We sell to feed mills and building-materials plants that run their own packing lines and pay for their own repairs. Two people still lift every bag there. I want a bag palletizing robot arm, gripper included, that one operator can look after. Figure on 120 a year and a works cost around €20,000. The plants' fitters should be able to fix it with parts from an ordinary bearing and drives dealer.

The sacks are mostly 25 kg, 50 kg at most, and lie about 600 x 400 mm and 120 to 140 mm thick. They arrive on a pick-up table with 40 mm rollers at 62 mm pitch, open at both sides. The arm fills 1,200 x 1,000 pallets, one on either side of it, five sacks to a layer, up to 1.6 m above the floor. I need 500 sacks an hour over two shifts, in dust. Rate the tool face for 100 kg with the gripper counted in, and make it ISO 9409-1-100-6-M8 so that customers can hang other tools on it. The foot has to fit a 750 mm square of floor, and nothing behind may swing further than 600 mm from the slewing axis, because there's a walkway. Keep it under 1,000 kg for the plants' hoists. Supply is 400 V three-phase, 12 kW, and air at 5 to 6 bar. If power or air fails, the arm stays up and the sack stays held.

We're a plate and tube welding shop with a saw, cutting tables, lathes and a mill. Our boring head only reaches 150 mm into a hole, and wide plates have to be shifted and clamped again halfway through milling.

# The design

**What five sacks a layer ask of the arm**

A 1,200 x 1,000 layer is a row of three sacks and a row of two, swapped on the next layer. With the pallet's centre 1,730 mm from the slewing axis, the sack centres lie between √(1,430² + 300²) = 1,461 mm and √(2,030² + 300²) = 2,052 mm out. The arm needs its whole height over that band. The fingers must get down to a pallet on the floor and clear 1.6 m at the top.

500 sacks an hour is 7.2 s each. The worst load is 100 kg at full stretch, swinging.

**Why two slides and a pantograph**

A gantry over both pallets would span about 4.5 m and need posts far outside a 750 mm square. An arm with a gearmotor in each joint fits, but its shoulder carries 100 x 9.81 x 2.07 = 2.0 kN m from the load alone, and more with the arm. That means another large precision reducer, which spoils the cost and is no dealer's shelf part.

So two ball screws in a slewing turret drive a pantograph. The reach slide moves the wrist six times its stroke horizontally. The lift slide moves it five times its stroke vertically, so 250 and 320 mm give 1,500 and 1,600 mm. A ratio of ten would halve the lift stroke but double its force, past what a 4 kW motor can hold through the same belt and screw.

A counterweight on the forearm's 240 mm tail would need 100 x 1,200 / 240 = 500 kg. That breaks the mass limit, so the lift motor carries the load.

The arm's foot stands 1,530 mm up, near the middle of the wrist's travel from 700 to 2,300 mm. The farthest low sack puts the wrist 1,775 mm out and 830 mm down from the foot, 1,959 mm in all. A 1,000 mm main arm and a 1,200 mm forearm cover it without straightening.

**The corners the links can't reach**

The links would meet in the four corners of the two strokes, so the working field is a cross. All 1,600 mm of lift is free from 1,440 to 2,070 mm radius. The full reach, 880 to 2,380 mm, is free over 325 mm of height. A field switch on each slide keeps the stop circuit closed only while at least one sees its cam. The pallets fit the upright of the cross, with about 20 mm to spare each way.

**Force at the slides**

Both screws are 40 x 10 and turn at half motor speed, so 3,000 rpm gives 250 mm/s.

- Lift: 12.7 N m x 2 x 2π / 0.01 x 0.87 = 13.9 kN. The payload takes 5 x 981 N = 4.9 kN. With the arm's own weight I estimate 10.5 kN.
- Reach: the 3 kW motor gives 10.4 kN, 20.9 kN at peak. The swinging load pulls with 100 x 2.38 x 1.92² x 6 = 5.3 kN. The arm brings that to an estimated 14.8 kN, which is peak duty and not continuous.

Each screw has its own spring brake, because a motor brake is useless once a belt breaks. The lift's 46 N m holds 29 kN and the reach's 24 N m holds 15 kN. Flanged 60° bearings take the thrust, and the far bearings slide as the screws grow. In full swing the reach slide pulls with 14.8 kN, so a broken belt leaves its brake no margin. Before release it must give way to a 46 N m one like the lift's, on the screw's front end under a deeper cover, because the rear arm's feet leave no room at the tie.

**Slewing and stopping**

A 4 kW motor, a 2:1 belt and an 81:1 hollow cycloidal reducer give 1,650 N m, 4,110 at peak, at 110°/s. The reducer is rated 1,960 and 4,900 N m. Its main bearing takes 8.8 kN m of tipping, against 2.3 from the payload and about as much again from the arm. It needs no second bearing, and the cables pass through its middle.

Past ±75° a limit switch trips. At 77° a sliding dog meets a block and runs 50 mm into a 2,000 J shock absorber. I estimate 1,800 J at full load, reach and speed. A motor still pushing adds 4,110 x 50 / 245 = 839 J, 2,639 J in all. Before release the absorbers must give way to ones rated for 3,300 J, a quarter more because the 1,800 is a guess, with room made for them and the dog and block checked for the greater force. The model still has the 2,000 J absorbers and the 24 N m reach brake.

Square at the sides, the pallets would reach 600 mm back themselves, and the gripper over their rear sacks would sweep the walkway. So each is turned 32° forward about the slewing axis, which keeps the sacks' distances. Its centre is then 58° from straight ahead and its rearmost sack 58 + 14.7 = 72.7°, and the nearest corners leave 1,450 mm between the pallets for the table. The absorber's 50 mm adds 11.5° to the 77°, so the arm ends at 88.5°. There an open finger, 445 mm from the gripper's axis at the widest setting, comes at most 445 - 882 x sin 1.5° = 422 mm behind the slewing axis.

**Arms and pivots**

The main arm is 152 x 127 x 7.9 mm tube. If all the peak slewing torque bent it sideways, it would see 4.1 kN m / 154,000 mm³ = 27 MPa. The wall is for fatigue where the fork plates are welded on, which still has to be worked out for some 4 million slews a year. The rear arm is 127 mm square with a 6.35 mm wall.

Elbow, tail, wrist and both ends of the short link share one hub with two 32010 taper bearings on a 50 mm shaft, so a plant stocks one bearing for five pivots. A fork is 165 mm over its plates, beyond the boring head, so each bore is finished from its own side after welding and clocked from the one opposite.

Two rods and a triangular plate at the elbow keep the wrist level. A tilt motor out there would load the lift slide with five times its weight.

**Holding a sack**

Eight 11.1 mm fingers a side, at 62 mm pitch, leave 5 mm to each roller. Each row turns on a shaft worked by a 63 mm cylinder: at 5 bar, 1,550 N x 71.8 mm = 111 N m. A 50 kg sack at full slewing speed asks about 245 N x 78 mm + 439 N x 104 mm = 65 N m.

The finger plates set to 351, 391, 431 or 471 mm apart, and 431 suits a 400 mm sack. A press plate steadies sacks from 104 to 164 mm thick. A double-solenoid valve and non-return valves keep the rows shut without power or air. The gripper hangs from a round adapter and comes off whole.

**Making 120 a year**

That volume pays for jigs, not for dies. Pedestal and arms are stock tube and cut S235 plate, welded and then machined where something seats. Covers are folded 1.9 mm sheet. Only the waist seat is cast: it is hollow, so that the reducer's screws go in from below, and turning it from solid would start with a 69 kg blank. The turret plate is milled in two halves a face, with its screws moved across one at a time.

**Cables, assembly and service**

Cables are gripped near the floor and at the top of the waist, and twist over 990 mm between. One 25 mm conduit follows the levelling rods to the wrist.

The pedestal comes first, then turret and reducer, slides, arms, wrist, the bench-built gripper, cables and covers. Motors, belts, bearings, guides and cylinders are catalogue parts. Three nipples grease the waist reducer, both ball nuts and all eight guide blocks.

**Check against the brief**

- Pallet, 1.6 m stack: met. The opening finger tips stay about 210 mm above the floor at the bottom of the travel and 1,810 mm at the top. A sack drops at least 64 mm, and about 200 mm where the fingers have to open above its neighbours.
- 500 sacks an hour: to be tested. Two slews take about 1.9 s, gripping and releasing 0.8, and lifts that don't overlap up to 3.8. That is 6.5 s, or 550 an hour.
- 50 kg sacks, 100 kg tool face: missed until the reach brake and the absorbers are changed, then to be tested. The drives and the waist's bearing carry it on paper, but the wrist reducer's bearing still needs a tipping rating. Gripper and sack come to about 88 kg.
- Roller table: met, 11.1 mm fingers in 22 mm gaps. ISO tool face: met, six M8 on a 100 mm circle, 125 h8 rim, 63 H7 bore.
- Foot: met, 680 mm square in 750. Rear swing, 600 mm at most: met, 528 mm by the housing and 422 mm by the gripper where the absorbers end their travel. A full-speed overrun can overload those until they are changed.
- Mass: to be tested. I estimate 800 kg, though a sum by groups comes nearer 900. Weigh the first one.
- 12 kW: the motors total 11.75 kW at their shafts, so with losses all four at full rating would pass it. Supply draw over a cycle to be worked out, then tested.
- Air: met, as the fingers' 111 N m, against 65 needed, is reckoned at 5 bar.
- Arm and sack held on failure: by design, to be tested.
- Dust over two shifts: to be tested. Bearings are sealed, but the screws have wipers and no bellows.
- Dealer parts: met, except the two cycloidal reducers, the two signal boards and the ball screws, whose ends are machined to suit. Will you stock these for the plants?
- €20,000: not costed. Screws in place of joint reducers, stock sections and the shared hub serve it, but the parts list must be priced before release.
- One operator: to be tested. Opening the fence's gate to change a pallet stops the arm, and that time isn't in the 550 an hour.

These weak spots stay open:

- A new waist belt means unplugging the cables that pass through it and lifting off the waist motor and its deck. Will the plants' fitters take that on?
- The lift's thrust bearing should last about 17,500 h, a little over four years at two shifts. Is that long enough for the plants? The reach's, rated 32 kN against peaks of 14.8, still needs a life sum.
- The reach buffers alone can't stop a full-speed overrun, so the controller keeps that slide to 50 mm/s near its ends, and end-zone switches watch over it. That stop must be proved with the new brake.
- One finger that takes a whole ram's force sees about 800 MPa at 5 bar, 960 at 6, and bends. It is straightened or its comb changed, but before release the fingers need a stainless steel that is hardened after bending and welding and then yields above 960 MPa, not 304.

design.py (build123d, millimetres) builds the pieces and their assembly, and ends with product, the parts list, where each made piece names the folder of its shop programs. Its other words: bodies: what moves as one, the first standing still; joins: how the copies of a body hold; joints: a tree, each at 0 in the pose drawn; stops: copies that meet at the end of a range; loops: pins that close a linkage; couples: gears, screws, belts and cables; followers: pushed along until they touch; cables: drawn only; order: each copy with the way it comes from, and how far; show: about six seconds of the product at work; stands: false if it is held, hung or bolted down; mounted: what a wall, door or bench holds; yearly: how many are made in a year; spec: the ratings, loads, sizes and flows of such a product; drives: what moves each axis; tools: tool points with their payload; unit: two parts of one bought reducer or screw; tolerances: datums, sizes and fits that matter, by piece. Part 1 of 5:

FILE: design.py
"""Four-axis bag palletizing robot: a slewing turret with two ball-screw slides, a pantograph arm, a levelled wrist and a finger gripper.

The robot faces -y. Reach and lift move the wrist six and five times their own strokes.
"""

import math
from functools import cache

from build123d import *


def cos(degrees):
    return math.cos(math.radians(degrees))


def sin(degrees):
    return math.sin(math.radians(degrees))


def tan(degrees):
    return math.tan(math.radians(degrees))


def heading(a, b):
    return math.degrees(math.atan2(b[1] - a[1], b[0] - a[0]))


def toward(point, length, angle):
    return (point[0] + length * cos(angle), point[1] + length * sin(angle))


def circle_of(count, across, first=0):
    return [toward((0, 0), across / 2, first + 360 * k / count) for k in range(count)]


def corners_of(dx, dy, about=(0, 0)):
    return [(about[0] + i * dx / 2, about[1] + j * dy / 2) for i in (-1, 1) for j in (-1, 1)]


def moved_by(points, by):
    return [(x + by[0], y + by[1]) for x, y in points]


# ---- Stock and threads

SHEET, STRIP = 1.9, 3.04
PLATE_5, PLATE_6, PLATE_8, PLATE_10, PLATE_13, PLATE_16, PLATE_19, PLATE_25, PLATE_32, PLATE_38 = 4.76, 6.35, 7.94, 9.53, 12.7, 15.88, 19.05, 25.4, 31.75, 38.1
PITCH = {3: 0.5, 4: 0.7, 5: 0.8, 6: 1, 8: 1.25, 10: 1.5, 12: 1.75}
TAP_DRILL = {3: 2.5, 4: 3.3, 5: 4.2, 6: 5, 8: 6.8, 10: 8.5, 12: 10.2}
CLEAR = {3: 3.4, 4: 4.5, 5: 5.5, 6: 6.6, 8: 9, 10: 11, 12: 13.5}
SPOT = {5: 10, 6: 11, 8: 15, 10: 18, 12: 20}
HEAD = {4: 7, 5: 8.5, 6: 10, 8: 13, 10: 16, 12: 18}
SOCKET = {4: 3, 5: 4, 6: 5, 8: 6, 10: 8, 12: 10}
SUNK_HEAD = 2.24  # ISO 10642, times the thread
LEAD_IN = 0.5
EDGE_BREAK = 0.3  # brushed off the cut edges of sheet and plate that a hand meets
SLIP, PILOT_PLAY = 0.02, 0.1  # off a shaft or pilot that slides into its bore
TIGHT = 0.02  # off the seat of an outer ring, N7
JOURNAL_TIGHT = 0.01  # on the seat of an inner ring, k5
DIAMOND_LAND, DIAMOND_FLANK = {8: 1.6, 10: 2.5}, 30  # a diamond pin beside a round dowel takes up 0.18 each way in their distance
DIAMOND_TIGHT = 0.03  # on its shank, s6 in H7
POST_D, BRAKE_POST_D, BUFFER_POST_D = 22.225, 15.875, 63.5  # bright bar
VENT = 5  # in each tube that welding closes

# ---- Pedestal

BASE, BASE_W, BASE_H, BASE_WALL, TUBE_WALL = 680, 177.8, 76.2, 7.938, 3.175
ANCHOR_OUT, ANCHOR_ALONG, SLEEVE_D, SLEEVE_BORE = 308, 200, 28.575, 22.225  # for M20 anchors
PEDESTAL, PEDESTAL_TOP = 550, 950
PEDESTAL_CHAMFER = 1  # round both rims of its plate
POST, MID_POST, RAIL_H, RAIL_W = 88.9, 127, 114.3, 50.8  # stock tubes
CORNER_CUT = POST / math.sqrt(2)
POST_AT = PEDESTAL / 2 - CORNER_CUT
POST_TOP = PEDESTAL_TOP - PLATE_32
MID_POST_L = POST_TOP - BASE_H - 2 * RAIL_H
PEDESTAL_HOLE, LEAD_HOLE_D, LEAD_HOLES = 220, 11, [(50, -195), (-172, -80), (172, -80)]
INLET_W, INLET_H, INLET_LAP = 110, 190, 20  # connector plate at the rear
SOCKETS, SOCKET_CUT, SOCKET_SCREWS, AIR_INLET = [(30, -85), (80, -85)], (35, 112), (32, 130), (55, -172)  # Han 24 B for power and for signals
CONTACTS, HOOD_DEPTH = [(8 if k % 2 else -8, 48 - 12 * k) for k in range(9)], 27  # where the cables leave a socket's hood
CABLE_BAR_W, CABLE_BAR_Z = 96, 180  # grips the waist's cables at their lower end
PEDESTAL_EARTH, TURRET_EARTH = (120, 0), (178, 40)

# ---- Waist

SEAT_FLANGE_D, SEAT_FLANGE_T, NECK_D, SEAT_H = 350, 18, 290, 92
SEAT_SUNK, SEAT_WEB, SEAT_HOLE, SEAT_ROOM_D, SEAT_DRAFT = 2, 28, 130, 222, 2
SEAT_LAND_D, SEAT_LAND_SUNK, WASHER_T = 212, 4, 2.5  # turned into the cored roof for the reducer's screws and their washers
SEAT_SCREWS, SEAT_DOWELS = circle_of(12, 322, 15), circle_of(2, 322)
SEAT_Z = PEDESTAL_TOP - SEAT_SUNK
REDUCER_D, REDUCER_PILOT, REDUCER_FLANGE, REDUCER_BORE, REDUCER_UNDER, WAIST_RATIO = 347, 250, 26, 82, 61, 81  # its own main bearing carries the turret
REDUCER_CASE, REDUCER_OUT, REDUCER_IN, REDUCER_SPIGOT = circle_of(16, 318), circle_of(16, 184), circle_of(6, 100), 88
DECK_Z = SEAT_Z + SEAT_H + REDUCER_UNDER
TURRET_Z = DECK_Z + PLATE_25

# Past the working range the dog trips a limit switch, meets a stop block, and slides along the turret plate into one of two shock absorbers.
WAIST_RANGE, WAIST_TRIPS, WAIST_STOPS = 75, 75.5, 77  # with the absorber's travel the arm ends short of 90, clear of the walkway
DOG_R, DOG_W, DOG_L = 245, 38, 133
DOG_NECK, DOG_NECK_L, DOG_BAR_L, DOG_BAR_H, DOG_STROKE, DOG_PLAY = 50, 56, 270, 34, 50, 1
KEEPER_X, KEEPER_W, KEEPER_H, KEEPER_SCREW = 72, 92, 47, 33
ABSORBER_D, ABSORBER_L, ABSORBER_UNDER, ABSORBER_FOOT, PLUNGER_D = 45, 145, 30, (80, 86, 57), 20
ABSORBER_X, ABSORBER_SCREWS, ABSORBER_DOWELS = 125, corners_of(50, 66), [(0, -33), (0, 33)]
STOP_D, STOP_H, STOP_R, STOP_SCREWS, STOP_DOWELS = 44.45, 69.85, 252.5, corners_of(42, 22), [(0, -11), (0, 11)]
STOP_W = 2 * (STOP_R * tan(90 - WAIST_STOPS) - DOG_W / 2 / cos(90 - WAIST_STOPS))

# ---- Motors and belts: HTD 8M, 30 wide, all 2:1

BIG_MOTOR = dict(flange=130, flange_t=12, pilot=110, circle=145, screw=8, shaft=24, shaft_l=60, key=8)
SMALL_MOTOR = dict(flange=80, flange_t=8, pilot=70, circle=90, screw=6, shaft=19, shaft_l=35, key=6)
WAIST_MOTOR_L, REACH_MOTOR_L, LIFT_MOTOR_L, WRIST_MOTOR_L = 232, 200, 232, 135
BELT_PITCH, BELT_W, BELT_T, PULLEY_W, SMALL_TEETH, LARGE_TEETH, PULLEY_GAP = 8, 30, 2.6, 36, 24, 48, 2
WAIST_BELT, REACH_BELT, LIFT_BELT, BELT_SLACK = 680, 600, 544, 3  # each slides on slack; an eccentric roller tensions and guides it
ROLLER_D, ROLLER_HUB, ROLLER_THROW, ROLLER_Z, ROLLER_H, ROLLER_GRIP = 60, 36, 4, 20, 37, 26
ROLLER_FROM_MOTOR = {WAIST_BELT: 68, REACH_BELT: 52, LIFT_BELT: 52}
ROLLER_SIDE = {WAIST_BELT: 1, REACH_BELT: -1, LIFT_BELT: 1}  # seen from the open end of the pulleys


def tip_radius(teeth):
    return teeth * BELT_PITCH / math.tau - 0.69


def centre_distance(belt):
    straight = belt - BELT_SLACK - BELT_PITCH * (SMALL_TEETH + LARGE_TEETH) / 2
    step = BELT_PITCH * (LARGE_TEETH - SMALL_TEETH) / math.pi
    return (straight + math.sqrt(straight ** 2 - 2 * step ** 2)) / 4


def roller_at(belt):
    """The tensioner's middle, from the large pulley with the motor along x: it dents one span until the slack is gone."""
    large, small, side, rest = tip_radius(LARGE_TEETH), tip_radius(SMALL_TEETH), ROLLER_SIDE[belt], ROLLER_FROM_MOTOR[belt]
    lean = math.degrees(math.asin((large - small) / centre_distance(belt)))
    along = centre_distance(belt) * cos(lean) - rest
    dent = math.sqrt(2 * BELT_SLACK * along * rest / (along + rest))
    return toward(toward((0, 0), large + BELT_T + ROLLER_D / 2 - dent, side * (90 - lean)), along, -side * lean)


def roller_screw(belt, way, pulley=(0, 0), face=1):
    x, y = roller_at(belt)
    return toward(toward(pulley, x + ROLLER_THROW, way), y * face, way + 90)


WAIST_BELT_WAY, REACH_BELT_WAY, LIFT_BELT_WAY = 234, -41, 11  # from the large pulley to its motor
WAIST_MOTOR = toward((0, 0), centre_distance(WAIST_BELT), WAIST_BELT_WAY)
WAIST_POSTS, WAIST_POST_L = [(-179, -277), (-18, -205), (29, 146), (-170, -68)], 49
WAIST_MOTOR_Z = TURRET_Z + WAIST_POST_L + PLATE_13
GUARD_D, GUARD_BORE, GUARD_L = 76.2, 69.85, 160
GUARD_TOP, STAR_H, BUNDLE_R, EARTH_D = WAIST_MOTOR_Z + 5, 20, 22, 5
BUNDLE = {225: 12, 192: 7, 290: 12, 322: 7, 105: 12, 75: 7, 345: 8, 8: 7, 30: 7, 53: 8, 137: 7, 162: 6, 258: 6}  # each cable's angle round the waist's axis, and its size
ROLLER_ACCESS = 30

# ---- Pantograph, as (y, z) in the arm's plane

MAIN_L, FORE_L, PANTOGRAPH = 1000, 1200, 5
TAIL_L, LINK_AT = FORE_L / PANTOGRAPH, MAIN_L / PANTOGRAPH
REAR_L = MAIN_L + LINK_AT
FOOT, HEEL = (-80, 1530), (188, 1560)  # the pivots on the reach and lift carriages
REACH_RANGE, LIFT_RANGE = (-108, 142), (-184, 136)  # strokes of 250 and 320
REACH_FIELD, LIFT_FIELD = (-15, 90), (-55, 10)  # with either slide in here, the links clear each other over the whole stroke of the other
WRIST = tuple(f + PANTOGRAPH * (f - h) for f, h in zip(FOOT, HEEL))
SPAN = math.dist(FOOT, WRIST)
MAIN_WAY = heading(FOOT, WRIST) % 360 - math.degrees(math.acos((MAIN_L ** 2 + SPAN ** 2 - FORE_L ** 2) / (2 * MAIN_L * SPAN)))
ELBOW = toward(FOOT, MAIN_L, MAIN_WAY)
FORE_WAY = heading(WRIST, ELBOW)
TAIL, KNUCKLE = toward(ELBOW, TAIL_L, FORE_WAY), toward(FOOT, TAIL_L, FORE_WAY)
REAR_PIN, FRONT_PIN = (85, 105), (-98, 112)  # of the levelling rods, from their main pivots

# ---- Pivots

FORK_GAP = 127
FORK_OUT = FORK_GAP / 2 + PLATE_19
SHAFT_D, CAP_D, CAP_T, CAP_SCREWS, END_PLAY, SHAFT_SHORT = 50, 62, 8, [(-12, 0), (12, 0)], 0.5, 3
HUB_D, HUB_L, HUB_BORE, CUP_D, CUP_W, SEAL_W, SPACER_D = 95, 120, 73, 80, 20, 8, 60  # 32010 X
CONE_SPACER_D, CAGE_ROOM, COLLAR_PLAY = 56, 12, 0.6  # the cages run between this and the hub's bore
PRELOAD_SHIM = 1  # with bearings of nominal width; as they come, up to 1.65
HEEL_TUBE_D, HEEL_TUBE_WALL = 63.5, 4.763
CUP_AT = HUB_L / 2 - SEAL_W - CUP_W
SPACER_L = FORK_GAP / 2 - CUP_AT - CUP_W
ELBOW_PLATE_X = FORK_OUT + 9
WIDE_X = ELBOW_PLATE_X + PLATE_19
BALL_OD, BALL_W, DOUBLE_W, BALL_LIP = 90, 20, 30.2, 78  # 6210 and 3210
RETAINER_D, RETAINER_SCREWS = 116, circle_of(4, 103, 45)
THIN_SPACER_L = WIDE_X - BALL_W - FORK_OUT
ELBOW_END = FORK_OUT + SPACER_L + DOUBLE_W
ELBOW_LOBE, ELBOW_COVER_D, ELBOW_COVER_H, ELBOW_COVER_SCREWS = 74, 132, 28, circle_of(6, 114, 30)
ELBOW_COVER_T = 6  # the rear rod swings over this rim
EYE_R, ROD_END_W, ROD_END_L, ROD_SLOT, ROD_D, ROD_GAP = 30, 44, 160, 40, 25.4, 8
EYE_BORE, EYE_DEPTH, EYE_LIP, EYE_BEARING_W = 47, 15.5, 41, 12  # 6005
PIN_D, PIN_CAP_D, PIN_CAP_T, CAP_RECESS = 25, 31, 6, 34
PIN_SPACER_L = ROD_GAP + PLATE_19 - EYE_DEPTH
CONDUIT_D, CLIP_SPAN, CLIP_W, CLIP_T, CLIP_EAR = 25, 44, 14, 1.5, 23
REAR_CLIPS, FRONT_CLIPS = (250, 770), (205, 865)

# ---- Arms

MAIN_DEPTH, MAIN_FORWARD, MAIN_TUBE = 152.4, 20, (120, 800)  # stock tube
MAIN_WALL, REAR_WALL = 7.938, 6.35  # they take the slewing loads from the fork plates' welds
CHEEK_R, CHEEK_FROM, CHEEK_WIDENS, MAIN_FOOT_R, MAIN_FOOT_TO = 94, 650, 750, 62, 225
REAR_DEPTH, REAR_TUBE, REAR_R, REAR_FOOT_TO, TAIL_CHEEK_L = 127, (400, 1030), 61, 585, 290  # foot and tail
FORE_W, FORE_R, FORE_PEAK, FORE_NOSE, FORE_NOSE_H, FORE_RIB_AT = 116, 55, 125, 40, 75, 900
CHAMFER, CHAMFER_ENDS, STRIP_ENDS = 16, 560, 470
FORE_IN = FORE_W - 2 * PLATE_5
FORE_SLOPE = heading((FORE_NOSE, FORE_NOSE_H), (FORE_L, FORE_PEAK))
TAIL_SLOPE = heading((0, FORE_PEAK), (TAIL_L, 0)) + math.degrees(math.asin(FORE_R / math.hypot(TAIL_L, FORE_PEAK)))
LINK_WAIST, LINK_X = 28, 40
LINK_BUFFER_D, LINK_BUFFER_L, LINK_BUFFER_AT = 20, 20, 100  # on the main arm's feet, where the rear arm's feet come to rest

# ---- Slides: size 30 rails and 40 x 10 ball screws

RAIL_X, GUIDE_W, GUIDE_H, GUIDE_PITCH, GUIDE_END = 212, 28, 26, 80, 40
RUNNER_W, RUNNER_L, RUNNER_H, RUNNER_HOLES, RUNNERS_AT = 60, 97, 45, 40, (-32, 72)
PIVOT_H, SCREW_UNDER, BALL_SCREW_D, LEAD = 80, 75, 40, 10
CARRIAGE_W, CARRIAGE_FROM, CARRIAGE_TO, CARRIAGE_NOTCH, CARRIAGE_BAY, CARRIAGE_BAY_R = 484, -81, 121, (228, 90), -30, 20
BLOCK_W, BLOCK_R, BLOCK_SCREWS, BLOCK_DOWELS = 136, 58, 52, 26
BLOCK_X = WIDE_X - PLATE_25 / 2
NUT_D, NUT_L, NUT_FLANGE_D, NUT_FLANGE_T, NUT_FLATS = 63, 90, 93, 14, 70
NUT_SCREWS = [toward((0, 0), 39, side * a) for side in (1, -1) for a in (45, 75, 105, 135)]  # DIN 69051, form B
NUT_FLOAT = 1  # the nut finds its place on the screw before its flange is drawn tight
BRACKET_W, BRACKET_FROM, WING_TO, WING_UNDER = 88, -10, 148, 10
BRACKET_SCREWS = [(x, BRACKET_FROM + PLATE_38 / 2 + y) for x in (-30, 30, 124) for y in (-9.5, 9.5)]
BRACKET_DOWELS = [(x, BRACKET_FROM + PLATE_38 / 2) for x in (0, 70)]
BUFFER_D, REACH_BUFFER_L, LIFT_BUFFER_L, BUFFER_SEAT_L = 63, 30, 50, 19
BUFFER_X, BUFFER_Y = 117, 22  # from the ball screw, outside the sweep of the arms' feet
REACH_THRUST = dict(d=80, w=28, sunk=PLATE_32 - 16, screw=6, length=40, screws=circle_of(6, 63))  # ZKLF 3080
LIFT_THRUST = dict(d=100, w=38, sunk=3, screw=8, length=55, screws=circle_of(8, 80, 22.5))  # ZKLF 30100
THRUST_ID, THRUST_RING, THRUST_LIP = 30, 45, 52
JOURNAL_D, FAR_OD, FAR_W = 25, 52, 15  # 6205
TIE_END, TIE_TOP, TIE_DOWEL, REACH_TIE_T, LIFT_TIE_T, REACH_TIE_LOBE, LIFT_TIE_LOBE = 58, 58, 18, PLATE_19, PLATE_32, 82, 38
TIE_DIP = -12  # the reach tie's top edge, where the rear arm's feet pass
FRAME_IN, FRAME_OUT = RAIL_X - PLATE_32 / 2, RAIL_X + PLATE_32 / 2
REACH_SEAT, LIFT_SEAT = FOOT[1] - PIVOT_H - PLATE_25 - RUNNER_H, HEEL[0] + PIVOT_H + PLATE_25 + RUNNER_H
REACH_SCREW_Z, LIFT_SCREW_Y = FOOT[1] - PIVOT_H - PLATE_25 - SCREW_UNDER, HEEL[0] + PIVOT_H + PLATE_25 + SCREW_UNDER
FRONT_Y = FOOT[0] - REACH_RANGE[1] + BRACKET_FROM - REACH_BUFFER_L - BUFFER_SEAT_L
REACH_TIE = FOOT[0] - REACH_RANGE[0] + BRACKET_FROM + PLATE_38 + REACH_BUFFER_L + BUFFER_SEAT_L
LIFT_TIE = HEEL[1] + LIFT_RANGE[1] - BRACKET_FROM + LIFT_BUFFER_L
BUFFER_POST_L = HEEL[1] + LIFT_RANGE[0] - BRACKET_FROM - PLATE_38 - LIFT_BUFFER_L - TURRET_Z
REACH_GUIDE, LIFT_GUIDE = (-305, 6), (1236, 7)  # where each starts, and its screws
CAM_FROM, CAM_W, CAM_SCREWS = -45, 20, (-30, 5)
REACH_CAM_TO, LIFT_CAM_TO = (CAM_FROM + high - low for low, high in (REACH_FIELD, LIFT_FIELD))
END_ZONE = 35  # the last of each stroke, which is more than the brakes need from full speed
# Three switches look at each carriage's cam: one in each end zone, and the middle one all through the slide's field.
REACH_SWITCHES = (FOOT[0] - REACH_RANGE[1] + END_ZONE + CAM_FROM, FOOT[0] - REACH_FIELD[0] + CAM_FROM, FOOT[0] - REACH_RANGE[0] - END_ZONE + REACH_CAM_TO)
LIFT_SWITCHES = (HEEL[1] + LIFT_RANGE[0] + END_ZONE - LIFT_CAM_TO, HEEL[1] + LIFT_FIELD[0] - CAM_FROM, HEEL[1] + LIFT_RANGE[1] - END_ZONE - CAM_FROM)
SWITCH_L, SWITCH_TIP, SWITCH_OUT, SWITCH_GAP, SWITCH_BRACKET_W, SWITCH_FOOT, SWITCH_SCREWS = 55, 42, 30, 2, 42, 42, [(32, -11), (32, 11)]
SWITCH_SET = 3  # each way, in slots
SWITCH_BACK, CAM_X = SWITCH_TIP + SWITCH_GAP + PLATE_6 - RUNNER_H, FRAME_IN - SWITCH_OUT
DIVIDER_AT, DIVIDER_SIZE, DIVIDER_SCREWS, GREASE_HOLE = (148, 30), (24, 60, 22), (-23, 23), 7
RUNNER_PORT, PORT_SEAT_D, PORT_SEAT_H = 42, 10.2, 1.15  # the top port in a runner's end cap, and the seat of its O-ring
FITTING_H, FITTING_STUD, FITTING_NOSE, LINE_H = 21, 6, 12, 16  # M6, for grease lines of 4
REACH_MOTOR = toward((0, REACH_SCREW_Z), centre_distance(REACH_BELT), REACH_BELT_WAY)
LIFT_MOTOR = toward((0, LIFT_SCREW_Y), centre_distance(LIFT_BELT), LIFT_BELT_WAY)
BRAKE_D, BRAKE_H, BRAKE_POST_L, BRAKE_SCREWS = 150, 55, 46, circle_of(3, 132)
SLIM_BRAKE_D, SLIM_BRAKE_H, SLIM_BRAKE_SCREWS, SLIM_HUB_D, SLIM_HUB_L, STUB_D = 120, 28, circle_of(3, 106, 90), 36, 24, 20
BRAKE_POSTS = [toward((0, 0), 80, a) for a in (-140, -70, 60, 140)]

# ---- Turret frame

TURRET_W, TURRET_FRONT, TURRET_REAR = 464, -294, 458
COLUMN_TOP, COLUMN_HEAD, COLUMN_TAPERS, THROAT_Z, THROAT_R, BEAM_DEPTH, FRAME_SILL, FRAME_NOSE = 1797, 64, 1580, 1216, 20, 66, 50, 14
FRAME_SCREWS, FRAME_DOWELS = (-208, -165, 165, 250, 370, 428), (-250, 400)
FRONT_SCREWS = [(side * RAIL_X, z) for side in (1, -1) for z in (1222, 1305, 1340)]
FRONT_PLATE_Z = (1178, 1204, 1355, 1420)  # its lower edge, the same over the waist deck, its shoulders under the rails, and its top
BOX_L, BOX_W, BOX_H, BOX_LID, BOX_WALL, BOX_STUD = 120, 50, 44, 8, 2.5, 8
BOX_SCREWS, LID_SCREWS = [(-50, 0), (50, 0)], corners_of(106, 36)
BOARD_L, BOARD_W, BOARD_T, BOARD_SCREWS = 88, 40, 1.6, corners_of(80, 32)
CHANNELS, CHANNEL_PITCH, PLUG_Y, TRUNK_Y, PLUG_H = 6, 11.4, 11, -13, 7  # JST XH
BOX_ENTRIES = [(11 * k, 33) for k in range(-3, 4)]
TURRET_BOX = (20, 245)
TERMINAL_L, TERMINAL_W, TERMINAL_T, TERMINAL_SCREWS = 80, 70, 40, [(-10, -22), (-10, 22)]
TURRET_TERMINAL = (212, 1240)

# ---- Housing, as (y, z) round its rim; each edge's inset to the flat of the side pan

SIDE_SPACER, FRONT_SPACER, REAR_SPACER, FLOOR_SPACER = 70, 45, 15, 60
RIM_X, PAN_X = 250, FRAME_OUT + SIDE_SPACER + SHEET
HOOD_FRONT, HOOD_REAR, HOOD_FLOOR, HOOD_TOP = FRONT_Y - PLATE_32 - FRONT_SPACER - SHEET, 465, DECK_Z - FLOOR_SPACER - SHEET, 1838
COLUMN_REAR = HOOD_REAR - SHEET - REAR_SPACER
RIM = [(-298, HOOD_FLOOR), (HOOD_REAR, HOOD_FLOOR), (HOOD_REAR, 1582), (397, HOOD_TOP), (62, HOOD_TOP), (HOOD_FRONT, 1428), (HOOD_FRONT, 1145)]
PAN_INSETS = [160, 75, 75, 64, 80, 64, 108]
SLOT_FRONT, SLOT_TOP, SLOT_NOTCH, HOOD_LIP, CHIN_L, COVER_RADIUS = 224, 350, 16, 75, 55, 2
COVER_W = 2 * (RIM_X - 2.3)
SIDE_POSTS, REAR_POSTS = [(-264, 1240), (372, 1225), (368, 1520)], (1250, 1520)
FRONT_POST, CHIN_POSTS = (40, 1170), [(-193, -285), (193, -285)]
CHIN_NOTCH, GREASE_PORT = 156, 56  # for the dog's travel, and in the left pan for a grease gun
FRONT_RESTS = [(-88, 1376), (88, 1376)]  # keep the front cover off the reach pulley
BELT_GUARD_X, BELT_GUARD_Y, BELT_GUARD_POSTS = (-104, 168), (278, 461), [(-84, 445), (148, 296)]  # under the lift belt
LOUVRES = [(0, 1300 + 22 * k) for k in range(8)]  # over the lift motor

# ---- Wrist, as (y, z) from its pivot

WRIST_AHEAD, WRIST_FLOOR, WRIST_R, WRIST_RADIUS = 110, -59, 52, 8
WRIST_BEND, WRIST_NOSE, WRIST_NOSE_W, WRIST_SHOULDER, WRIST_NOSE_TOP, WRIST_PEAK_R = 134, 182, 84, 108, 14, 24
WRIST_FACET = heading((WRIST_BEND, WRIST_NOSE_W / 2), (WRIST_NOSE, WIDE_X))
WRIST_BOSS_D, FLOOR_REAR, LUG_R, LUG_FOOT = 88, 38, 22, (-122, -46)
DRUM_D, DRUM_H, DRUM_OUT, DRUM_PROUD, WRIST_RATIO = 130, 31, 104, 9, 81
DRUM_SCREWS = circle_of(12, 116)
OUTPUT_SCREWS = circle_of(6, 80, 15)
FLANGE_D, FLANGE_T, FLANGE_SUNK, FLANGE_SCREWS, FLANGE_DOWEL = 125, 22, 2.5, circle_of(6, 100), (0, 50)  # rim (h8), threads and dowel of ISO 9409-1-100-6-M8
FLANGE_BORE = 63  # that standard's centring bore (H7)
WRIST_TERMINAL, TERMINAL_TILT, MAST_FACE, MAST_FOOT = (-104, 147), 42, -43, 36
NOSE_ELBOW, NOSE_SADDLE, NOSE_HOLE, SADDLE_SCREWS = -26, 2, 24, (-23, 23)
ADAPTER_D, ADAPTER_HOLE, ADAPTER_SCREWS, ADAPTER_DOWELS = 190, 70, circle_of(6, 168, 30), circle_of(2, 168)
WRIST_TURN, WRIST_RANGE = 4, (-150, 210)  # half a turn each way from where the gripper's gland stands under the nose

# ---- Gripper, from the top of its top plate

FLANGE_Z = WRIST[1] + WRIST_FLOOR - DRUM_H - DRUM_PROUD - FLANGE_T
GRIPPER_Z = FLANGE_Z + FLANGE_SUNK - PLATE_10
TOP_W, TOP_FRONT, TOP_REAR = 300, -114, 140
BEAM_L, BEAM_W, BEAM_H, BEAM_Y, BEAM_CAP_T, BEAM_SCREW, BAR_SCREWS = 496, 24, 70, 100, 3, 128, (105, 145)
# Each row's side bar and ram foot are set outward together, hole by hole: the shut plates then stand 351, 391, 431 or 471 apart.
WIDTH_STEP, WIDTH_SETTINGS = 20, 4
BEAM_Z = -PLATE_16 - BEAM_H / 2
BAR_Z = -PLATE_16 - BEAM_H - PLATE_13
BAR_FROM, BAR_TO, BAR_L, GRIPPER_BOX_X = 93, 286, 243, 261
SWING_X, SWING_UNDER, SWING_D, SWING_JOURNAL, SWING_OPEN = 190, 27, 30, 25, 50
SWING_Z = BAR_Z - SWING_UNDER
PILLOW_W, PILLOW_SCREW, PILLOW_BORE, PILLOW_DEPTH, SHIM_T = 64, 25, 42, 9, 2  # 6905
LEVER_Y = BAR_L / 2 + SHIM_T
KEY_W, KEY_L, KEY_SUNK, KEY_PROUD = 6, 16, 3.5, 2.8  # DIN 6885 for a shaft of 20
BIG_KEY_W, BIG_KEY_L, BIG_KEY_SUNK, BIG_KEY_PROUD = 8, 28, 4, 3.3  # DIN 6885 for shafts of 24 to 30
LEVER_KEY_L, CRANK_HUB_D, CRANK_HUB_L = 18, 48, 40  # their keys bear 100 MPa or less when a ram stalls at 6 bar
FINGERS, FINGER_PITCH, FINGER_D, FINGER_R = 8, 62, 11.112, 20
FINGER_X, FINGER_TOP, FINGER_KNEE, FINGER_TIP = -6, -55, -175, -150  # from the swing shaft, when shut
APRON_X, APRON_TOP, APRON_EDGE, APRON_LIP, APRON_L, APRON_RADIUS, SCALLOP = FINGER_X - FINGER_D / 2, -48, -156, 25, 460, 4, 12
LEVER_SCREWS = (-76, -100)
RAM_Y, RAM_D, RAM_STROKE, RAM_TAIL, RAM_PIN_D, RAM_EYE_W, BUSH_D = 53, 68, 60, (-120, -60), 12, 12.7, 14
CRANK_L, CRANK_WAY = 73.5, 79  # nearly square to its ram when the fingers are shut
CRANK_PIN = toward((SWING_X, SWING_Z), CRANK_L, CRANK_WAY + SWING_OPEN)
RAM_L, RAM_WAY = math.dist(RAM_TAIL, CRANK_PIN), heading(RAM_TAIL, CRANK_PIN)
RAM_FOOT, RAM_FOOT_SCREWS = (54, 54, 6), corners_of(2 * WIDTH_STEP, 40)
PRESS_BODY, PRESS_STROKE, PRESS_GAP, PRESS_FOOT, PRESS_GUIDES = (83, 36, 97), 60, 6, 10, 27
PRESS_OUT = 28  # as it stands; right up, it leaves 164 over the shut fingers
PRESS_TOP_SCREWS, PRESS_FOOT_SCREWS = corners_of(28, 24), corners_of(70, 18)
TRAY_W, TRAY_L, TRAY_H = 250, 450, 18
VALVE_X, VALVE_SIZE, VALVE_SCREW, REGULATOR_X, REGULATOR_SCREW, PRESSURE_SWITCH, EARTH_STUD = -105, (130, 50, 56), 52, -208, 18, (110, 127), (-70, -92)  # small fittings


# ---- Sketches, holes and folds

X, Y, Z = Vector(1, 0, 0), Vector(0, 1, 0), Vector(0, 0, 1)
FROM_BELOW = (Align.CENTER, Align.CENTER, Align.MIN)


def frame(origin, x=X, z=Z):
    return Location(Plane(origin=origin, x_dir=x, z_dir=z))


def spots(points, face, at):
    """Places on the face that looks along "+z", "-x" and so on, with their z out of it. Points are its other two coordinates."""
    k = "xyz".index(face[1])
    out = (X, Y, Z)[k] * (1 if face[0] == "+" else -1)
    return [frame((*p[:k], at, *p[k:]), Y if k == 0 else X, out) for p in points]


def outline(corners):
    """A face with straight sides; a third number rounds that corner."""
    ends, edges = [], []
    for a, b, c in zip(corners[-1:] + corners[:-1], corners, corners[1:] + corners[:1]):
        at, radius = Vector(b[:2]), b[2] if len(b) > 2 else 0
        back, on = (Vector(a[:2]) - at).normalized(), (Vector(c[:2]) - at).normalized()
        half = back.get_angle(on) / 2
        ends.append((at + back * radius / tan(half), at + (back + on).normalized() * radius * (1 / sin(half) - 1), at + on * radius / tan(half)) if radius else (at, at))
    for this, following in zip(ends, ends[1:] + ends[:1]):
        if len(this) == 3:
            edges.append(Edge.make_three_point_arc(*this))
        if (following[0] - this[-1]).length > 1e-6:
            edges.append(Edge.make_line(this[-1], following[0]))
    face = Face(Wire(edges))
    return face if face.normal_at().Z > 0 else -face


def wrapped(circles):
    """A face whose edge runs counter-clockwise round circles (x, y, radius); a negative radius is a hollow, 0 a corner."""
    ways = [heading(a, b) - 90 + math.degrees(math.asin((a[2] - b[2]) / math.dist(a[:2], b[:2]))) for a, b in zip(circles, circles[1:] + circles[:1])]
    edges = []
    for k, (a, b) in enumerate(zip(circles, circles[1:] + circles[:1])):
        sweep = (ways[k] - ways[k - 1]) % 360 - 360 * (a[2] < 0)
        if a[2]:
            edges.append(Edge.make_three_point_arc(*(toward(a, a[2], ways[k - 1] + sweep * f) for f in (0, 0.5, 1))))
        edges.append(Edge.make_line(toward(a, a[2], ways[k]), toward(b, b[2], ways[k])))
    return Face(Wire(edges))


def oblong(x0, x1, y0, y1, radius=0):
    return outline([(x0, y0, radius), (x1, y0, radius), (x1, y1, radius), (x0, y1, radius)])


def both_sides(half):
    """The corners of an outline that is symmetric about x = 0, from those on its right."""
    return half + [(-p[0], *p[1:]) for p in half[::-1]]


def half_section(corners):
    """The half section (radius, z) of a turned piece; a third number chamfers that corner."""
    points = []
    for a, b, c in zip(corners[-1:] + corners[:-1], corners, corners[1:] + corners[:1]):
        points += [toward(b, b[2], heading(b, other)) for other in (a, c)] if len(b) > 2 else [b]
    return Face(Wire.make_polygon([(r, 0, z) for r, z in points]))


def ring_section(bore, across, z0, z1, edge=LEAD_IN):
    return half_section([(r, z, edge) if edge and r else (r, z) for r, z in ((bore / 2, z0), (across / 2, z0), (across / 2, z1), (bore / 2, z1))])


def cutter(*corners):
    return Solid.revolve(half_section([(0, 0), *corners, (0, corners[-1][1])] if corners[-1][0] else [(0, 0), *corners]), 360, Axis.Z)


@cache
def drilled(d, depth):
    return cutter((d / 2, 0), (d / 2, -depth))


@cache
def bored(d, depth, then=0, through=0):
    """A fitting bore with its lead-in, and the smaller hole behind its shoulder."""
    return cutter((d / 2 + LEAD_IN, 0), (d / 2, -LEAD_IN), (d / 2, -depth), *([(then / 2, -depth), (then / 2, -through)] if then else []))


@cache
def blind(d, depth):
    return cutter((d / 2, 0), (d / 2, -depth), (0, -depth - 0.3 * d))


@cache
def tapped(size, depth):
    core, floor = TAP_DRILL[size] / 2, depth + 2.5 * PITCH[size]
    return cutter((size / 2, 0), (size / 2, -depth), (core, -depth), (core, -floor), (0, -floor - 0.6 * core))


@cache
def counterbored(size, through, sunk):
    return cutter((SPOT[size] / 2, 0), (SPOT[size] / 2, -sunk), (CLEAR[size] / 2, -sunk), (CLEAR[size] / 2, -through))


@cache
def countersunk(size, through):
    return cutter((SUNK_HEAD * size / 2, 0), (CLEAR[size] / 2, (CLEAR[size] - SUNK_HEAD * size) / 2), (CLEAR[size] / 2, -through))


def holes(tool, points, face, at):
    with Locations(*spots(points, face, at)):
        add(tool, mode=Mode.SUBTRACT)


def block(x0, x1, y0, y1, z0, z1, mode=Mode.ADD):
    with Locations((x0, y0, z0)):
        Box(x1 - x0, y1 - y0, z1 - z0, align=Align.MIN, mode=mode)


def studs(d, length, points, face, at):
    with Locations(*spots(points, face, at)):
        Cylinder(d / 2, length, align=FROM_BELOW)


def tube_section(w, h, wall):
    return oblong(-w / 2, w / 2, -h / 2, h / 2, 2 * wall) - oblong(wall - w / 2, w / 2 - wall, wall - h / 2, h / 2 - wall, wall)


def mitre(half):
    """Cuts both ends of a tube along z at 45 degrees; it stays longest on its +x side."""
    for end in (1, -1):
        split(bisect_by=Plane(origin=(0, 0, end * half), z_dir=(1, 0, -end)), keep=Keep.TOP)


def k_factor(t, radius):
    return 0.38 if radius <= t else 0.43


def allowance(angle, t, radius):
    return math.radians(abs(angle)) * (radius + k_factor(t, radius) * t)


def gain(angle, t, radius):
    """How far a bend's line lies short of its outside corner."""
    return (radius + t) * tan(abs(angle) / 2) - allowance(angle, t, radius) / 2


def stations(lengths, angles, t, radius):
    """Where the bend lines and the far end of a strip lie in its blank, from its outside lengths."""
    gains, at = [0, *(gain(a, t, radius) for a in angles), 0], [0]
    for k, length in enumerate(lengths):
        at.append(at[-1] + length - gains[k] - gains[k + 1])
    return at[1:]


def folded(blank, bends, t, radius):
    """A blank on z = 0, folded up. Each bend (from, to, angle) lifts what lies to the left of its line; the outermost comes first."""
    sheet = Solid.extrude(blank.face(), Z * t)
    for a, b, angle in bends:
        line, length, width = Pos(*a) * Rot(0, 0, heading(a, b)), math.dist(a, b), allowance(angle, t, radius)
        zone = Solid.make_box(length + 0.4, width, t + 2, Plane((-0.2, -width / 2, -1)))
        flap, rest = sorted((line.inverse() * sheet).cut(zone).solids(), key=lambda s: s.distance_to((length / 2, width / 2, t / 2)))
        axis = Axis((0, -width / 2, t + radius), X)
        corner = Solid.revolve(Face(Wire.make_polygon([(x, -width / 2, z) for x, z in ((0, 0), (length, 0), (length, t), (0, t))])), angle, axis)
        sheet = line * rest.fuse(corner, flap.translate((0, -width, 0)).rotate(axis, angle)).solid()
    return sheet


def cut_edges(sheet, t):
    """Where the cut sides of a folded sheet meet its two faces, except round its screw holes."""
    normals = {}
    for face in sheet.faces():
        for edge in face.edges():
            normals.setdefault(edge, []).append(face.normal_at(edge @ 0.5))
    return [edge for edge, n in normals.items() if abs(n[0].dot(n[-1])) < 0.01 and abs(edge.length - t) > 0.001 and not (edge.is_closed and edge.radius < CLEAR[6])]


def rims(plate):
    return [edge for k in (0, -1) for edge in plate.faces().sort_by(Axis.Z)[k].outer_wire().edges()]


# ---- Pedestal

def make_base_tube():
    with BuildPart() as tube:
        extrude(tube_section(BASE_W, BASE_H, BASE_WALL), BASE / 2, both=True)
        mitre((BASE - BASE_W) / 2)
        holes(drilled(SLEEVE_D, BASE_H), [(ANCHOR_OUT - (BASE - BASE_W) / 2, z) for z in (-ANCHOR_ALONG, ANCHOR_ALONG)], "+y", BASE_H / 2)
        holes(drilled(VENT, BASE_WALL), [(0, 0)], "-x", -BASE_W / 2)
    return tube.part


def make_anchor_sleeve():
    with BuildPart() as sleeve:
        revolve(ring_section(SLEEVE_BORE, SLEEVE_D, 0, BASE_H, 0), Axis.Z)
    return sleeve.part


def make_corner_post():
    with BuildPart() as post:
        extrude(tube_section(POST, POST, TUBE_WALL), POST_TOP - BASE_H)
        holes(drilled(VENT, TUBE_WALL), [(0, 40)], "-x", -POST / 2)
    return post.part


def make_middle_post():
    with BuildPart() as post:
        extrude(tube_section(RAIL_W, MID_POST, TUBE_WALL), MID_POST_L)
        holes(drilled(VENT, TUBE_WALL), [(0, 40)], "-x", -RAIL_W / 2)
    return post.part


def make_pedestal_rail():
    with BuildPart() as rail:
        extrude(tube_section(RAIL_W, RAIL_H, TUBE_WALL), POST_AT + 1, both=True)
        mitre(POST_AT - RAIL_W / 2)
        holes(drilled(VENT, TUBE_WALL), [(0, 0)], "-x", -RAIL_W / 2)
    return rail.part


WAIST_SWITCH_R = DOG_R - PLATE_38 / 2 - SWITCH_GAP - SWITCH_TIP
WAIST_SWITCHES = [-90 + side * (WAIST_TRIPS + heading((0, 0), (DOG_R - PLATE_38 / 2, DOG_W / 2))) for side in (0, -1, 1)]  # zero, and the two limits


def make_pedestal_plate():
    edge, t = PEDESTAL / 2, PLATE_32
    with BuildPart() as plate:
        extrude(outline(both_sides([(POST_AT, -edge), (edge, -POST_AT), (edge, POST_AT), (POST_AT, edge)])), t)
        chamfer(rims(plate), PEDESTAL_CHAMFER)
        holes(bored(SEAT_FLANGE_D + PILOT_PLAY, SEAT_SUNK, PEDESTAL_HOLE, t), [(0, 0)], "+z", t)
        holes(drilled(12, t - SEAT_SUNK), SEAT_SCREWS, "+z", t - SEAT_SUNK)
        holes(blind(10, 17), SEAT_DOWELS, "+z", t - SEAT_SUNK)
        holes(tapped(10, 22), [(s * (STOP_R + y), x) for s in (-1, 1) for x, y in STOP_SCREWS], "+z", t)
        holes(blind(10, 17), [(s * (STOP_R + y), x) for s in (-1, 1) for x, y in STOP_DOWELS], "+z", t)
        holes(tapped(5, 10), [toward(toward((0, 0), WAIST_SWITCH_R + a, way), b, way + 90) for way in WAIST_SWITCHES for a, b in SWITCH_SCREWS], "+z", t)
        holes(drilled(LEAD_HOLE_D, t), LEAD_HOLES, "+z", t)
    return plate.part


def make_cable_bar():
    half = PEDESTAL / 2 - RAIL_W
    with BuildPart() as bar:
        extrude(outline(both_sides([(50, -CABLE_BAR_W / 2, 20), (half, -25), (half, 25), (50, CABLE_BAR_W / 2, 20)])), -PLATE_10)
        holes(drilled(GUARD_BORE, PLATE_10), [(0, 0)], "+z", 0)
        holes(drilled(5, PLATE_10), [PEDESTAL_EARTH], "+z", 0)
    return bar.part


def make_inlet_plate():
    with BuildPart() as plate:
        extrude(oblong(-INLET_LAP, INLET_W, -INLET_H - INLET_LAP, 0, 5), PLATE_5)
        for x, y in SOCKETS:
            extrude(oblong(x - SOCKET_CUT[0] / 2, x + SOCKET_CUT[0] / 2, y - SOCKET_CUT[1] / 2, y + SOCKET_CUT[1] / 2, 3), PLATE_5, mode=Mode.SUBTRACT)
            holes(drilled(CLEAR[4], PLATE_5), corners_of(*SOCKET_SCREWS, (x, y)), "+z", PLATE_5)
        holes(drilled(12, PLATE_5), [AIR_INLET], "+z", PLATE_5)
    return plate.part


# ---- Waist

def seat_room():
    """The hollow of the waist seat, as cast."""
    roof = SEAT_H - SEAT_WEB - SEAT_LAND_SUNK
    return [(SEAT_LAND_D / 2, roof), (SEAT_ROOM_D / 2, roof - 5), (SEAT_ROOM_D / 2 + tan(SEAT_DRAFT) * (roof - 5), 0)]


def make_waist_seat():
    with BuildPart() as seat:
        revolve(half_section([(SEAT_FLANGE_D / 2, 0, 1), (SEAT_FLANGE_D / 2, SEAT_FLANGE_T, 1), (NECK_D / 2, SEAT_FLANGE_T, 2), (NECK_D / 2, SEAT_H, 1),
                              (SEAT_HOLE / 2, SEAT_H, 1), (SEAT_HOLE / 2, SEAT_H - SEAT_WEB), (SEAT_LAND_D / 2, SEAT_H - SEAT_WEB), *seat_room()]), Axis.Z)
        holes(drilled(CLEAR[12], SEAT_FLANGE_T), SEAT_SCREWS, "-z", 0)
        holes(drilled(10, SEAT_FLANGE_T), SEAT_DOWELS, "-z", 0)
        holes(drilled(CLEAR[12], SEAT_WEB), REDUCER_OUT, "+z", SEAT_H)
    return seat.part


def make_stop_block():
    """The end that the dog meets lies flat against it. Both ends are alike, so the block serves on either side."""
    flare = STOP_D / 2 * tan(90 - WAIST_STOPS)
    with BuildPart() as stop:
        extrude(outline(both_sides([(STOP_W / 2 - flare, -STOP_D / 2), (STOP_W / 2 + flare, STOP_D / 2)])), STOP_H)
        holes(drilled(CLEAR[10], STOP_H), STOP_SCREWS, "+z", STOP_H)
        holes(blind(10, 17), STOP_DOWELS, "-z", 0)
    return stop.part


def make_stop_dog():
    """Drawn in (x, z) of the robot. Its bar lies on the turret plate, and its neck hangs through a slot between the absorbers."""
    under, neck, end = -PLATE_25, DOG_NECK / 2, DOG_BAR_L / 2
    with BuildPart() as dog:
        extrude(outline(both_sides([(DOG_W / 2, under - DOG_L, 3), (DOG_W / 2, under - DOG_NECK_L - 6, 6), (neck, under - DOG_NECK_L + 6, 6), (neck, 0, 3), (end, 0, 3),
                                    (end, DOG_BAR_H, 3)])), PLATE_38)
    return dog.part


def make_dog_keeper():
    """Bridges the dog's bar; drawn in (y, z) from the top of the turret plate."""
    half, gap = KEEPER_W / 2, PLATE_38 / 2 + DOG_PLAY
    with BuildPart() as keeper:
        extrude(outline(both_sides([(gap, DOG_BAR_H + DOG_PLAY, 2), (gap, 0), (half, 0), (half, KEEPER_H, 10)])), PLATE_38)
        holes(tapped(12, 28), [(s * KEEPER_SCREW, PLATE_38 / 2) for s in (-1, 1)], "-y", 0)
    return keeper.part


def motor_screws(motor, at=(0, 0)):
    return moved_by(circle_of(4, motor["circle"], 45), at)


def frame_points(along):
    return [(side * RAIL_X, y) for side in (1, -1) for y in along]


LIFT_SCREW = (0, LIFT_SCREW_Y)
LIFT_BUFFER = (-BUFFER_X, LIFT_SCREW_Y - BUFFER_Y)
LIFT_BRAKE_POSTS = [toward(LIFT_SCREW, math.hypot(*p), heading((0, 0), p) + LIFT_BELT_WAY) for p in BRAKE_POSTS]
WAIST_ROLLER, LIFT_ROLLER = roller_screw(WAIST_BELT, WAIST_BELT_WAY), roller_screw(LIFT_BELT, LIFT_BELT_WAY, LIFT_SCREW, -1)
BRAKE_LEAD_HOLE = (-172, LIFT_SCREW_Y + 16)
KEEPER_SCREWS = corners_of(2 * KEEPER_X, 2 * KEEPER_SCREW, (0, -DOG_R))
ABSORBER_FIXINGS, ABSORBER_PINS = ([p for s in (-1, 1) for p in moved_by(points, (s * ABSORBER_X, -DOG_R))] for points in (ABSORBER_SCREWS, ABSORBER_DOWELS))


def thrust_seat(thrust, at, t, face, top):
    """A recess centres the outer ring of a ball screw's thrust bearing, whose own screws hold it."""
    holes(bored(thrust["d"], thrust["sunk"], THRUST_LIP, t), [at], face, top)
    holes(drilled(thrust["screw"], t), moved_by(thrust["screws"], at), face, top)

def make_turret_plate():
    """Milled flat on both faces."""
    t, slot, gap = PLATE_25, DOG_NECK / 2 + DOG_STROKE + 4, PLATE_38 / 2 + DOG_PLAY
    with BuildPart() as plate:
        extrude(oblong(-TURRET_W / 2, TURRET_W / 2, TURRET_FRONT, TURRET_REAR, 8), t)
        extrude(oblong(-slot, slot, -DOG_R - gap, gap - DOG_R, 3), t, mode=Mode.SUBTRACT)
        holes(bored(REDUCER_PILOT, t), [(0, 0)], "-z", 0)
        thrust_seat(LIFT_THRUST, LIFT_SCREW, t, "+z", t)
        holes(bored(BIG_MOTOR["pilot"], t), [LIFT_MOTOR], "+z", t)
        holes(drilled(CLEAR[12], t), frame_points(FRAME_SCREWS) + KEEPER_SCREWS + ABSORBER_FIXINGS, "+z", t)
        holes(drilled(12, t), REDUCER_CASE, "+z", t)
        holes(drilled(10, t), WAIST_POSTS + [WAIST_ROLLER, LIFT_ROLLER], "+z", t)
        holes(drilled(8, t), motor_screws(BIG_MOTOR, LIFT_MOTOR), "+z", t)
        holes(blind(10, 17), frame_points(FRAME_DOWELS), "+z", t)
        holes(blind(10, 17), ABSORBER_PINS, "-z", 0)
        holes(tapped(4, 10), moved_by(BOX_SCREWS, TURRET_BOX), "+z", t)
        holes(counterbored(10, t, 11), [LIFT_BUFFER], "-z", 0)
        holes(tapped(8, 16), LIFT_BRAKE_POSTS, "-z", 0)
        holes(tapped(6, 11), CHIN_POSTS + BELT_GUARD_POSTS, "-z", 0)
        holes(tapped(5, 11), [TURRET_EARTH], "+z", t)
        holes(drilled(LEAD_HOLE_D, t), [BRAKE_LEAD_HOLE], "+z", t)
    return plate.part


def make_waist_deck():
    a, b, c, d = [(*p, 16) for p in WAIST_POSTS]
    with BuildPart() as deck:
        extrude(wrapped([a, b, (0, 0, 58), c, d]), PLATE_13)
        holes(drilled(GUARD_D + 0.2, PLATE_13), [(0, 0)], "+z", PLATE_13)
        holes(bored(BIG_MOTOR["pilot"], PLATE_13), [WAIST_MOTOR], "+z", PLATE_13)
        holes(drilled(8, PLATE_13), motor_screws(BIG_MOTOR, WAIST_MOTOR), "+z", PLATE_13)
        holes(drilled(CLEAR[10], PLATE_13), WAIST_POSTS, "+z", PLATE_13)
        holes(drilled(ROLLER_ACCESS, PLATE_13), [toward(WAIST_ROLLER, -ROLLER_THROW, WAIST_BELT_WAY)], "+z", PLATE_13)
    return deck.part


def spacer(bore, across, length):
    with BuildPart() as ring:
        revolve(ring_section(bore, across, 0, length), Axis.Z)
    return ring.part


def make_deck_post():
    return spacer(CLEAR[10], POST_D, WAIST_POST_L)


def make_cable_guard():
    with BuildPart() as guard:
        revolve(ring_section(GUARD_BORE, GUARD_D, 0, GUARD_L, 1), Axis.Z)
    return guard.part


# ---- Turret frame and slides

def guide_screws(guide):
    return [guide[0] + GUIDE_END + GUIDE_PITCH * k for k in range(guide[1])]


def guide_length(guide):
    return 2 * GUIDE_END + GUIDE_PITCH * (guide[1] - 1)


TIE_SCREWS = [(REACH_TIE + REACH_TIE_T / 2, REACH_SCREW_Z), (LIFT_SCREW_Y, LIFT_TIE + LIFT_TIE_T / 2)]
TIE_DOWELS = [toward(at, s * TIE_DOWEL, way) for at, way in zip(TIE_SCREWS, (90, 0)) for s in (-1, 1)]
FRAME_SWITCH_SCREWS = ([(y + b, REACH_SEAT - SWITCH_BACK - a) for y in REACH_SWITCHES for a, b in SWITCH_SCREWS]
                       + [(LIFT_SEAT + SWITCH_BACK + a, z + b) for z in LIFT_SWITCHES for a, b in SWITCH_SCREWS])
FRAME_TERMINAL_SCREWS = [(TURRET_TERMINAL[0] - y, TURRET_TERMINAL[1] + z) for y, z in TERMINAL_SCREWS]


def make_side_frame():
    """Drawn in (y, z) of the robot. Both sides are the same piece. The column is as deep as the housing allows, and tapers with it."""
    t, nose, beam, sill = PLATE_32, REACH_GUIDE[0], REACH_SEAT - BEAM_DEPTH, TURRET_Z + FRAME_SILL
    beam_end = nose + guide_length(REACH_GUIDE) + 8
    with BuildPart() as side:
        extrude(outline([(FRONT_Y, TURRET_Z), (COLUMN_REAR, TURRET_Z), (COLUMN_REAR, COLUMN_TAPERS, 100), (LIFT_SEAT + COLUMN_HEAD, COLUMN_TOP - 5), (LIFT_SEAT, COLUMN_TOP),
                         (LIFT_SEAT, THROAT_Z, THROAT_R), (262, THROAT_Z, THROAT_R), (beam_end + 25, REACH_SEAT), (nose, REACH_SEAT), (nose, REACH_SEAT - FRAME_NOSE),
                         (FRONT_Y, REACH_SEAT - FRAME_NOSE, 10)]), t)
        for y0, y1 in ((FRONT_Y + 55, -62), (-22, 150)):
            extrude(oblong(y0, y1, sill, beam, 25), t, mode=Mode.SUBTRACT)
        holes(tapped(12, 28), [(y, t / 2) for y in FRAME_SCREWS], "-y", TURRET_Z)
        holes(blind(10, 17), [(y, t / 2) for y in FRAME_DOWELS], "-y", TURRET_Z)
        holes(tapped(8, 18), [(y, t / 2) for y in guide_screws(REACH_GUIDE)], "+y", REACH_SEAT)
        holes(tapped(8, 18), [(z, t / 2) for z in guide_screws(LIFT_GUIDE)], "-x", LIFT_SEAT)
        holes(tapped(12, 26), [(z, t / 2) for x, z in FRONT_SCREWS if x > 0], "-x", FRONT_Y)
        holes(tapped(6, 11), [(z, t / 2) for z in REAR_POSTS], "+x", COLUMN_REAR)
        holes(drilled(CLEAR[10], t), TIE_SCREWS, "+z", t)
        holes(drilled(10, t), TIE_DOWELS, "+z", t)
        holes(tapped(5, 11), FRAME_SWITCH_SCREWS + FRAME_TERMINAL_SCREWS, "-z", 0)
        holes(tapped(6, 10), SIDE_POSTS, "+z", t)
        holes(tapped(6, 10), SIDE_POSTS, "-z", 0)
    return side.part


REACH_SCREW = (0, REACH_SCREW_Z)
REACH_BUFFER, REACH_ROLLER = (BUFFER_X, REACH_SCREW_Z + BUFFER_Y), roller_screw(REACH_BELT, REACH_BELT_WAY, REACH_SCREW)


def make_front_plate():
    """Drawn in (x, z) of the robot; its top face looks forward. It spans the reach screw's thrust from frame to frame, with its top screws level with that screw."""
    t, (low, raised, high, top), (tab_x, tab_z) = PLATE_32, FRONT_PLATE_Z, FRONT_POST
    crown = both_sides([(FRAME_OUT, high, 3), (FRAME_IN - 4, high, 5), (FRAME_IN - 28, top - 14, 15), (48, top, 100)])
    tab = [(tab_x - 30, low, 5), (tab_x - 12, tab_z - 10, 5), (tab_x + 11, tab_z - 10, 5), (tab_x + 11, low, 3)]
    with BuildPart() as plate:
        extrude(outline([*crown, (-FRAME_OUT, raised, 5), (-130, raised, 20), (-90, low, 20), *tab, (FRAME_OUT, low, 5)]), t)
        thrust_seat(REACH_THRUST, REACH_SCREW, t, "-z", 0)
        holes(bored(BIG_MOTOR["pilot"], t), [REACH_MOTOR], "-z", 0)
        holes(tapped(8, 17), motor_screws(BIG_MOTOR, REACH_MOTOR), "-z", 0)
        holes(tapped(10, 18), [REACH_ROLLER], "+z", t)
        holes(counterbored(10, t, 11), [REACH_BUFFER], "+z", t)
        holes(drilled(CLEAR[12], t), FRONT_SCREWS, "+z", t)
        holes(tapped(6, 11), [FRONT_POST, *FRONT_RESTS], "+z", t)
    return plate.part


def tie(t, lobe, neck, middle):
    """Carries a buffer, and a ball screw's far bearing, whose outer ring slides in its H7 bore as the screw grows. Two dowels in each end take the buffer's push and twist."""
    end = TIE_END / 2
    with BuildPart() as bar:
        extrude(outline(both_sides([(neck, -lobe, 20), (165, -end, 40), (FRAME_IN, -end), (FRAME_IN, end), (165, end, 15), (WING_TO - 2, TIE_TOP, 10), (FORK_OUT + 4, TIE_TOP, 8), *middle])), t)
        holes(bored(FAR_OD, t), [(0, 0)], "+z", t)
        for face, x in (("+x", FRAME_IN), ("-x", -FRAME_IN)):
            holes(tapped(10, 21), [(0, t / 2)], face, x)
            holes(blind(10, 20), [(s * TIE_DOWEL, t / 2) for s in (-1, 1)], face, x)
    return bar.part


def make_reach_tie():
    t = REACH_TIE_T
    with BuildPart() as bar:
        add(tie(t, REACH_TIE_LOBE, 95, [(FORK_OUT + 4, TIE_DIP, 10), (FORK_GAP / 2 - 4, TIE_DIP, 10), (42, TIE_TOP + 4, 8)]))
        holes(counterbored(10, t, 10), [(-BUFFER_X, BUFFER_Y)], "+z", t)
        holes(drilled(5, t), SLIM_BRAKE_SCREWS, "+z", t)
    return bar.part


def make_lift_tie():
    """The arm rests on its buffer, and on those between the arms' feet, when the brakes are opened."""
    with BuildPart() as bar:
        add(tie(LIFT_TIE_T, LIFT_TIE_LOBE, 45, [(FORK_OUT, LIFT_TIE_LOBE, 8)]))
        holes(tapped(10, 18), [(BUFFER_X, BUFFER_Y)], "-z", 0)
    return bar.part


RUNNER_PLACES = [(side * RAIL_X, y) for side in (1, -1) for y in RUNNERS_AT]
RUNNER_SCREWS = [p for at in RUNNER_PLACES for p in corners_of(RUNNER_HOLES, RUNNER_HOLES, at)]
RUNNER_PORTS = [(x, y + RUNNER_PORT * (1 if y < 0 else -1)) for x, y in RUNNER_PLACES]  # the runners of a rail turn their ports to each other
NUT_GREASE = (0, BRACKET_FROM - NUT_FLANGE_T / 2)
SHAFT_BLOCK_SCREWS, SHAFT_BLOCK_DOWELS = corners_of(2 * BLOCK_X, 2 * BLOCK_SCREWS), corners_of(2 * BLOCK_X, 2 * BLOCK_DOWELS)


def make_carriage():
    """Milled flat on both faces; the top one lies on z = 0, under the pivot. The bay clears the main arm's feet; cam and grease divider go on either side."""
    t, edge, (notch_w, notch_at) = PLATE_25, CARRIAGE_W / 2, CARRIAGE_NOTCH
    with BuildPart() as carriage:
        extrude(outline(both_sides([(FORK_OUT + 3, CARRIAGE_BAY, CARRIAGE_BAY_R), (FORK_OUT + 3, -BLOCK_W / 2 - 2, 3), (WIDE_X, CARRIAGE_FROM, 10), (edge, CARRIAGE_FROM, 6),
                                    (edge, CARRIAGE_TO, 6), (notch_w / 2 + 20, CARRIAGE_TO, 6), (notch_w / 2, notch_at, 10)])), -t)
        holes(counterbored(8, t, 9), RUNNER_SCREWS, "+z", 0)
        holes(counterbored(10, t, 11), BRACKET_SCREWS, "+z", 0)
        holes(counterbored(12, t, 13), SHAFT_BLOCK_SCREWS, "-z", -t)
        holes(blind(10, 17), SHAFT_BLOCK_DOWELS, "+z", 0)
        holes(drilled(10, t), BRACKET_DOWELS, "+z", 0)
        holes(drilled(TAP_DRILL[6], t), RUNNER_PORTS, "+z", 0)
        holes(tapped(6, 10), RUNNER_PORTS, "+z", 0)
        holes(drilled(GREASE_HOLE, t), [NUT_GREASE], "+z", 0)
        holes(tapped(5, 12), [(s * DIVIDER_AT[0], DIVIDER_AT[1] + y) for s in (-1, 1) for y in DIVIDER_SCREWS], "+z", 0)
        holes(tapped(5, 12), [(s * CAM_X, y) for s in (-1, 1) for y in CAM_SCREWS], "-z", -t)
    return carriage.part


def switch_cam(end):
    with BuildPart() as cam:
        extrude(oblong(-CAM_W / 2, CAM_W / 2, CAM_FROM, end, 2), PLATE_6)
        holes(countersunk(5, PLATE_6), [(0, y) for y in CAM_SCREWS], "+z", PLATE_6)
    return cam.part


def make_switch_cam():
    return switch_cam(LIFT_CAM_TO)


def make_long_switch_cam():
    return switch_cam(REACH_CAM_TO)
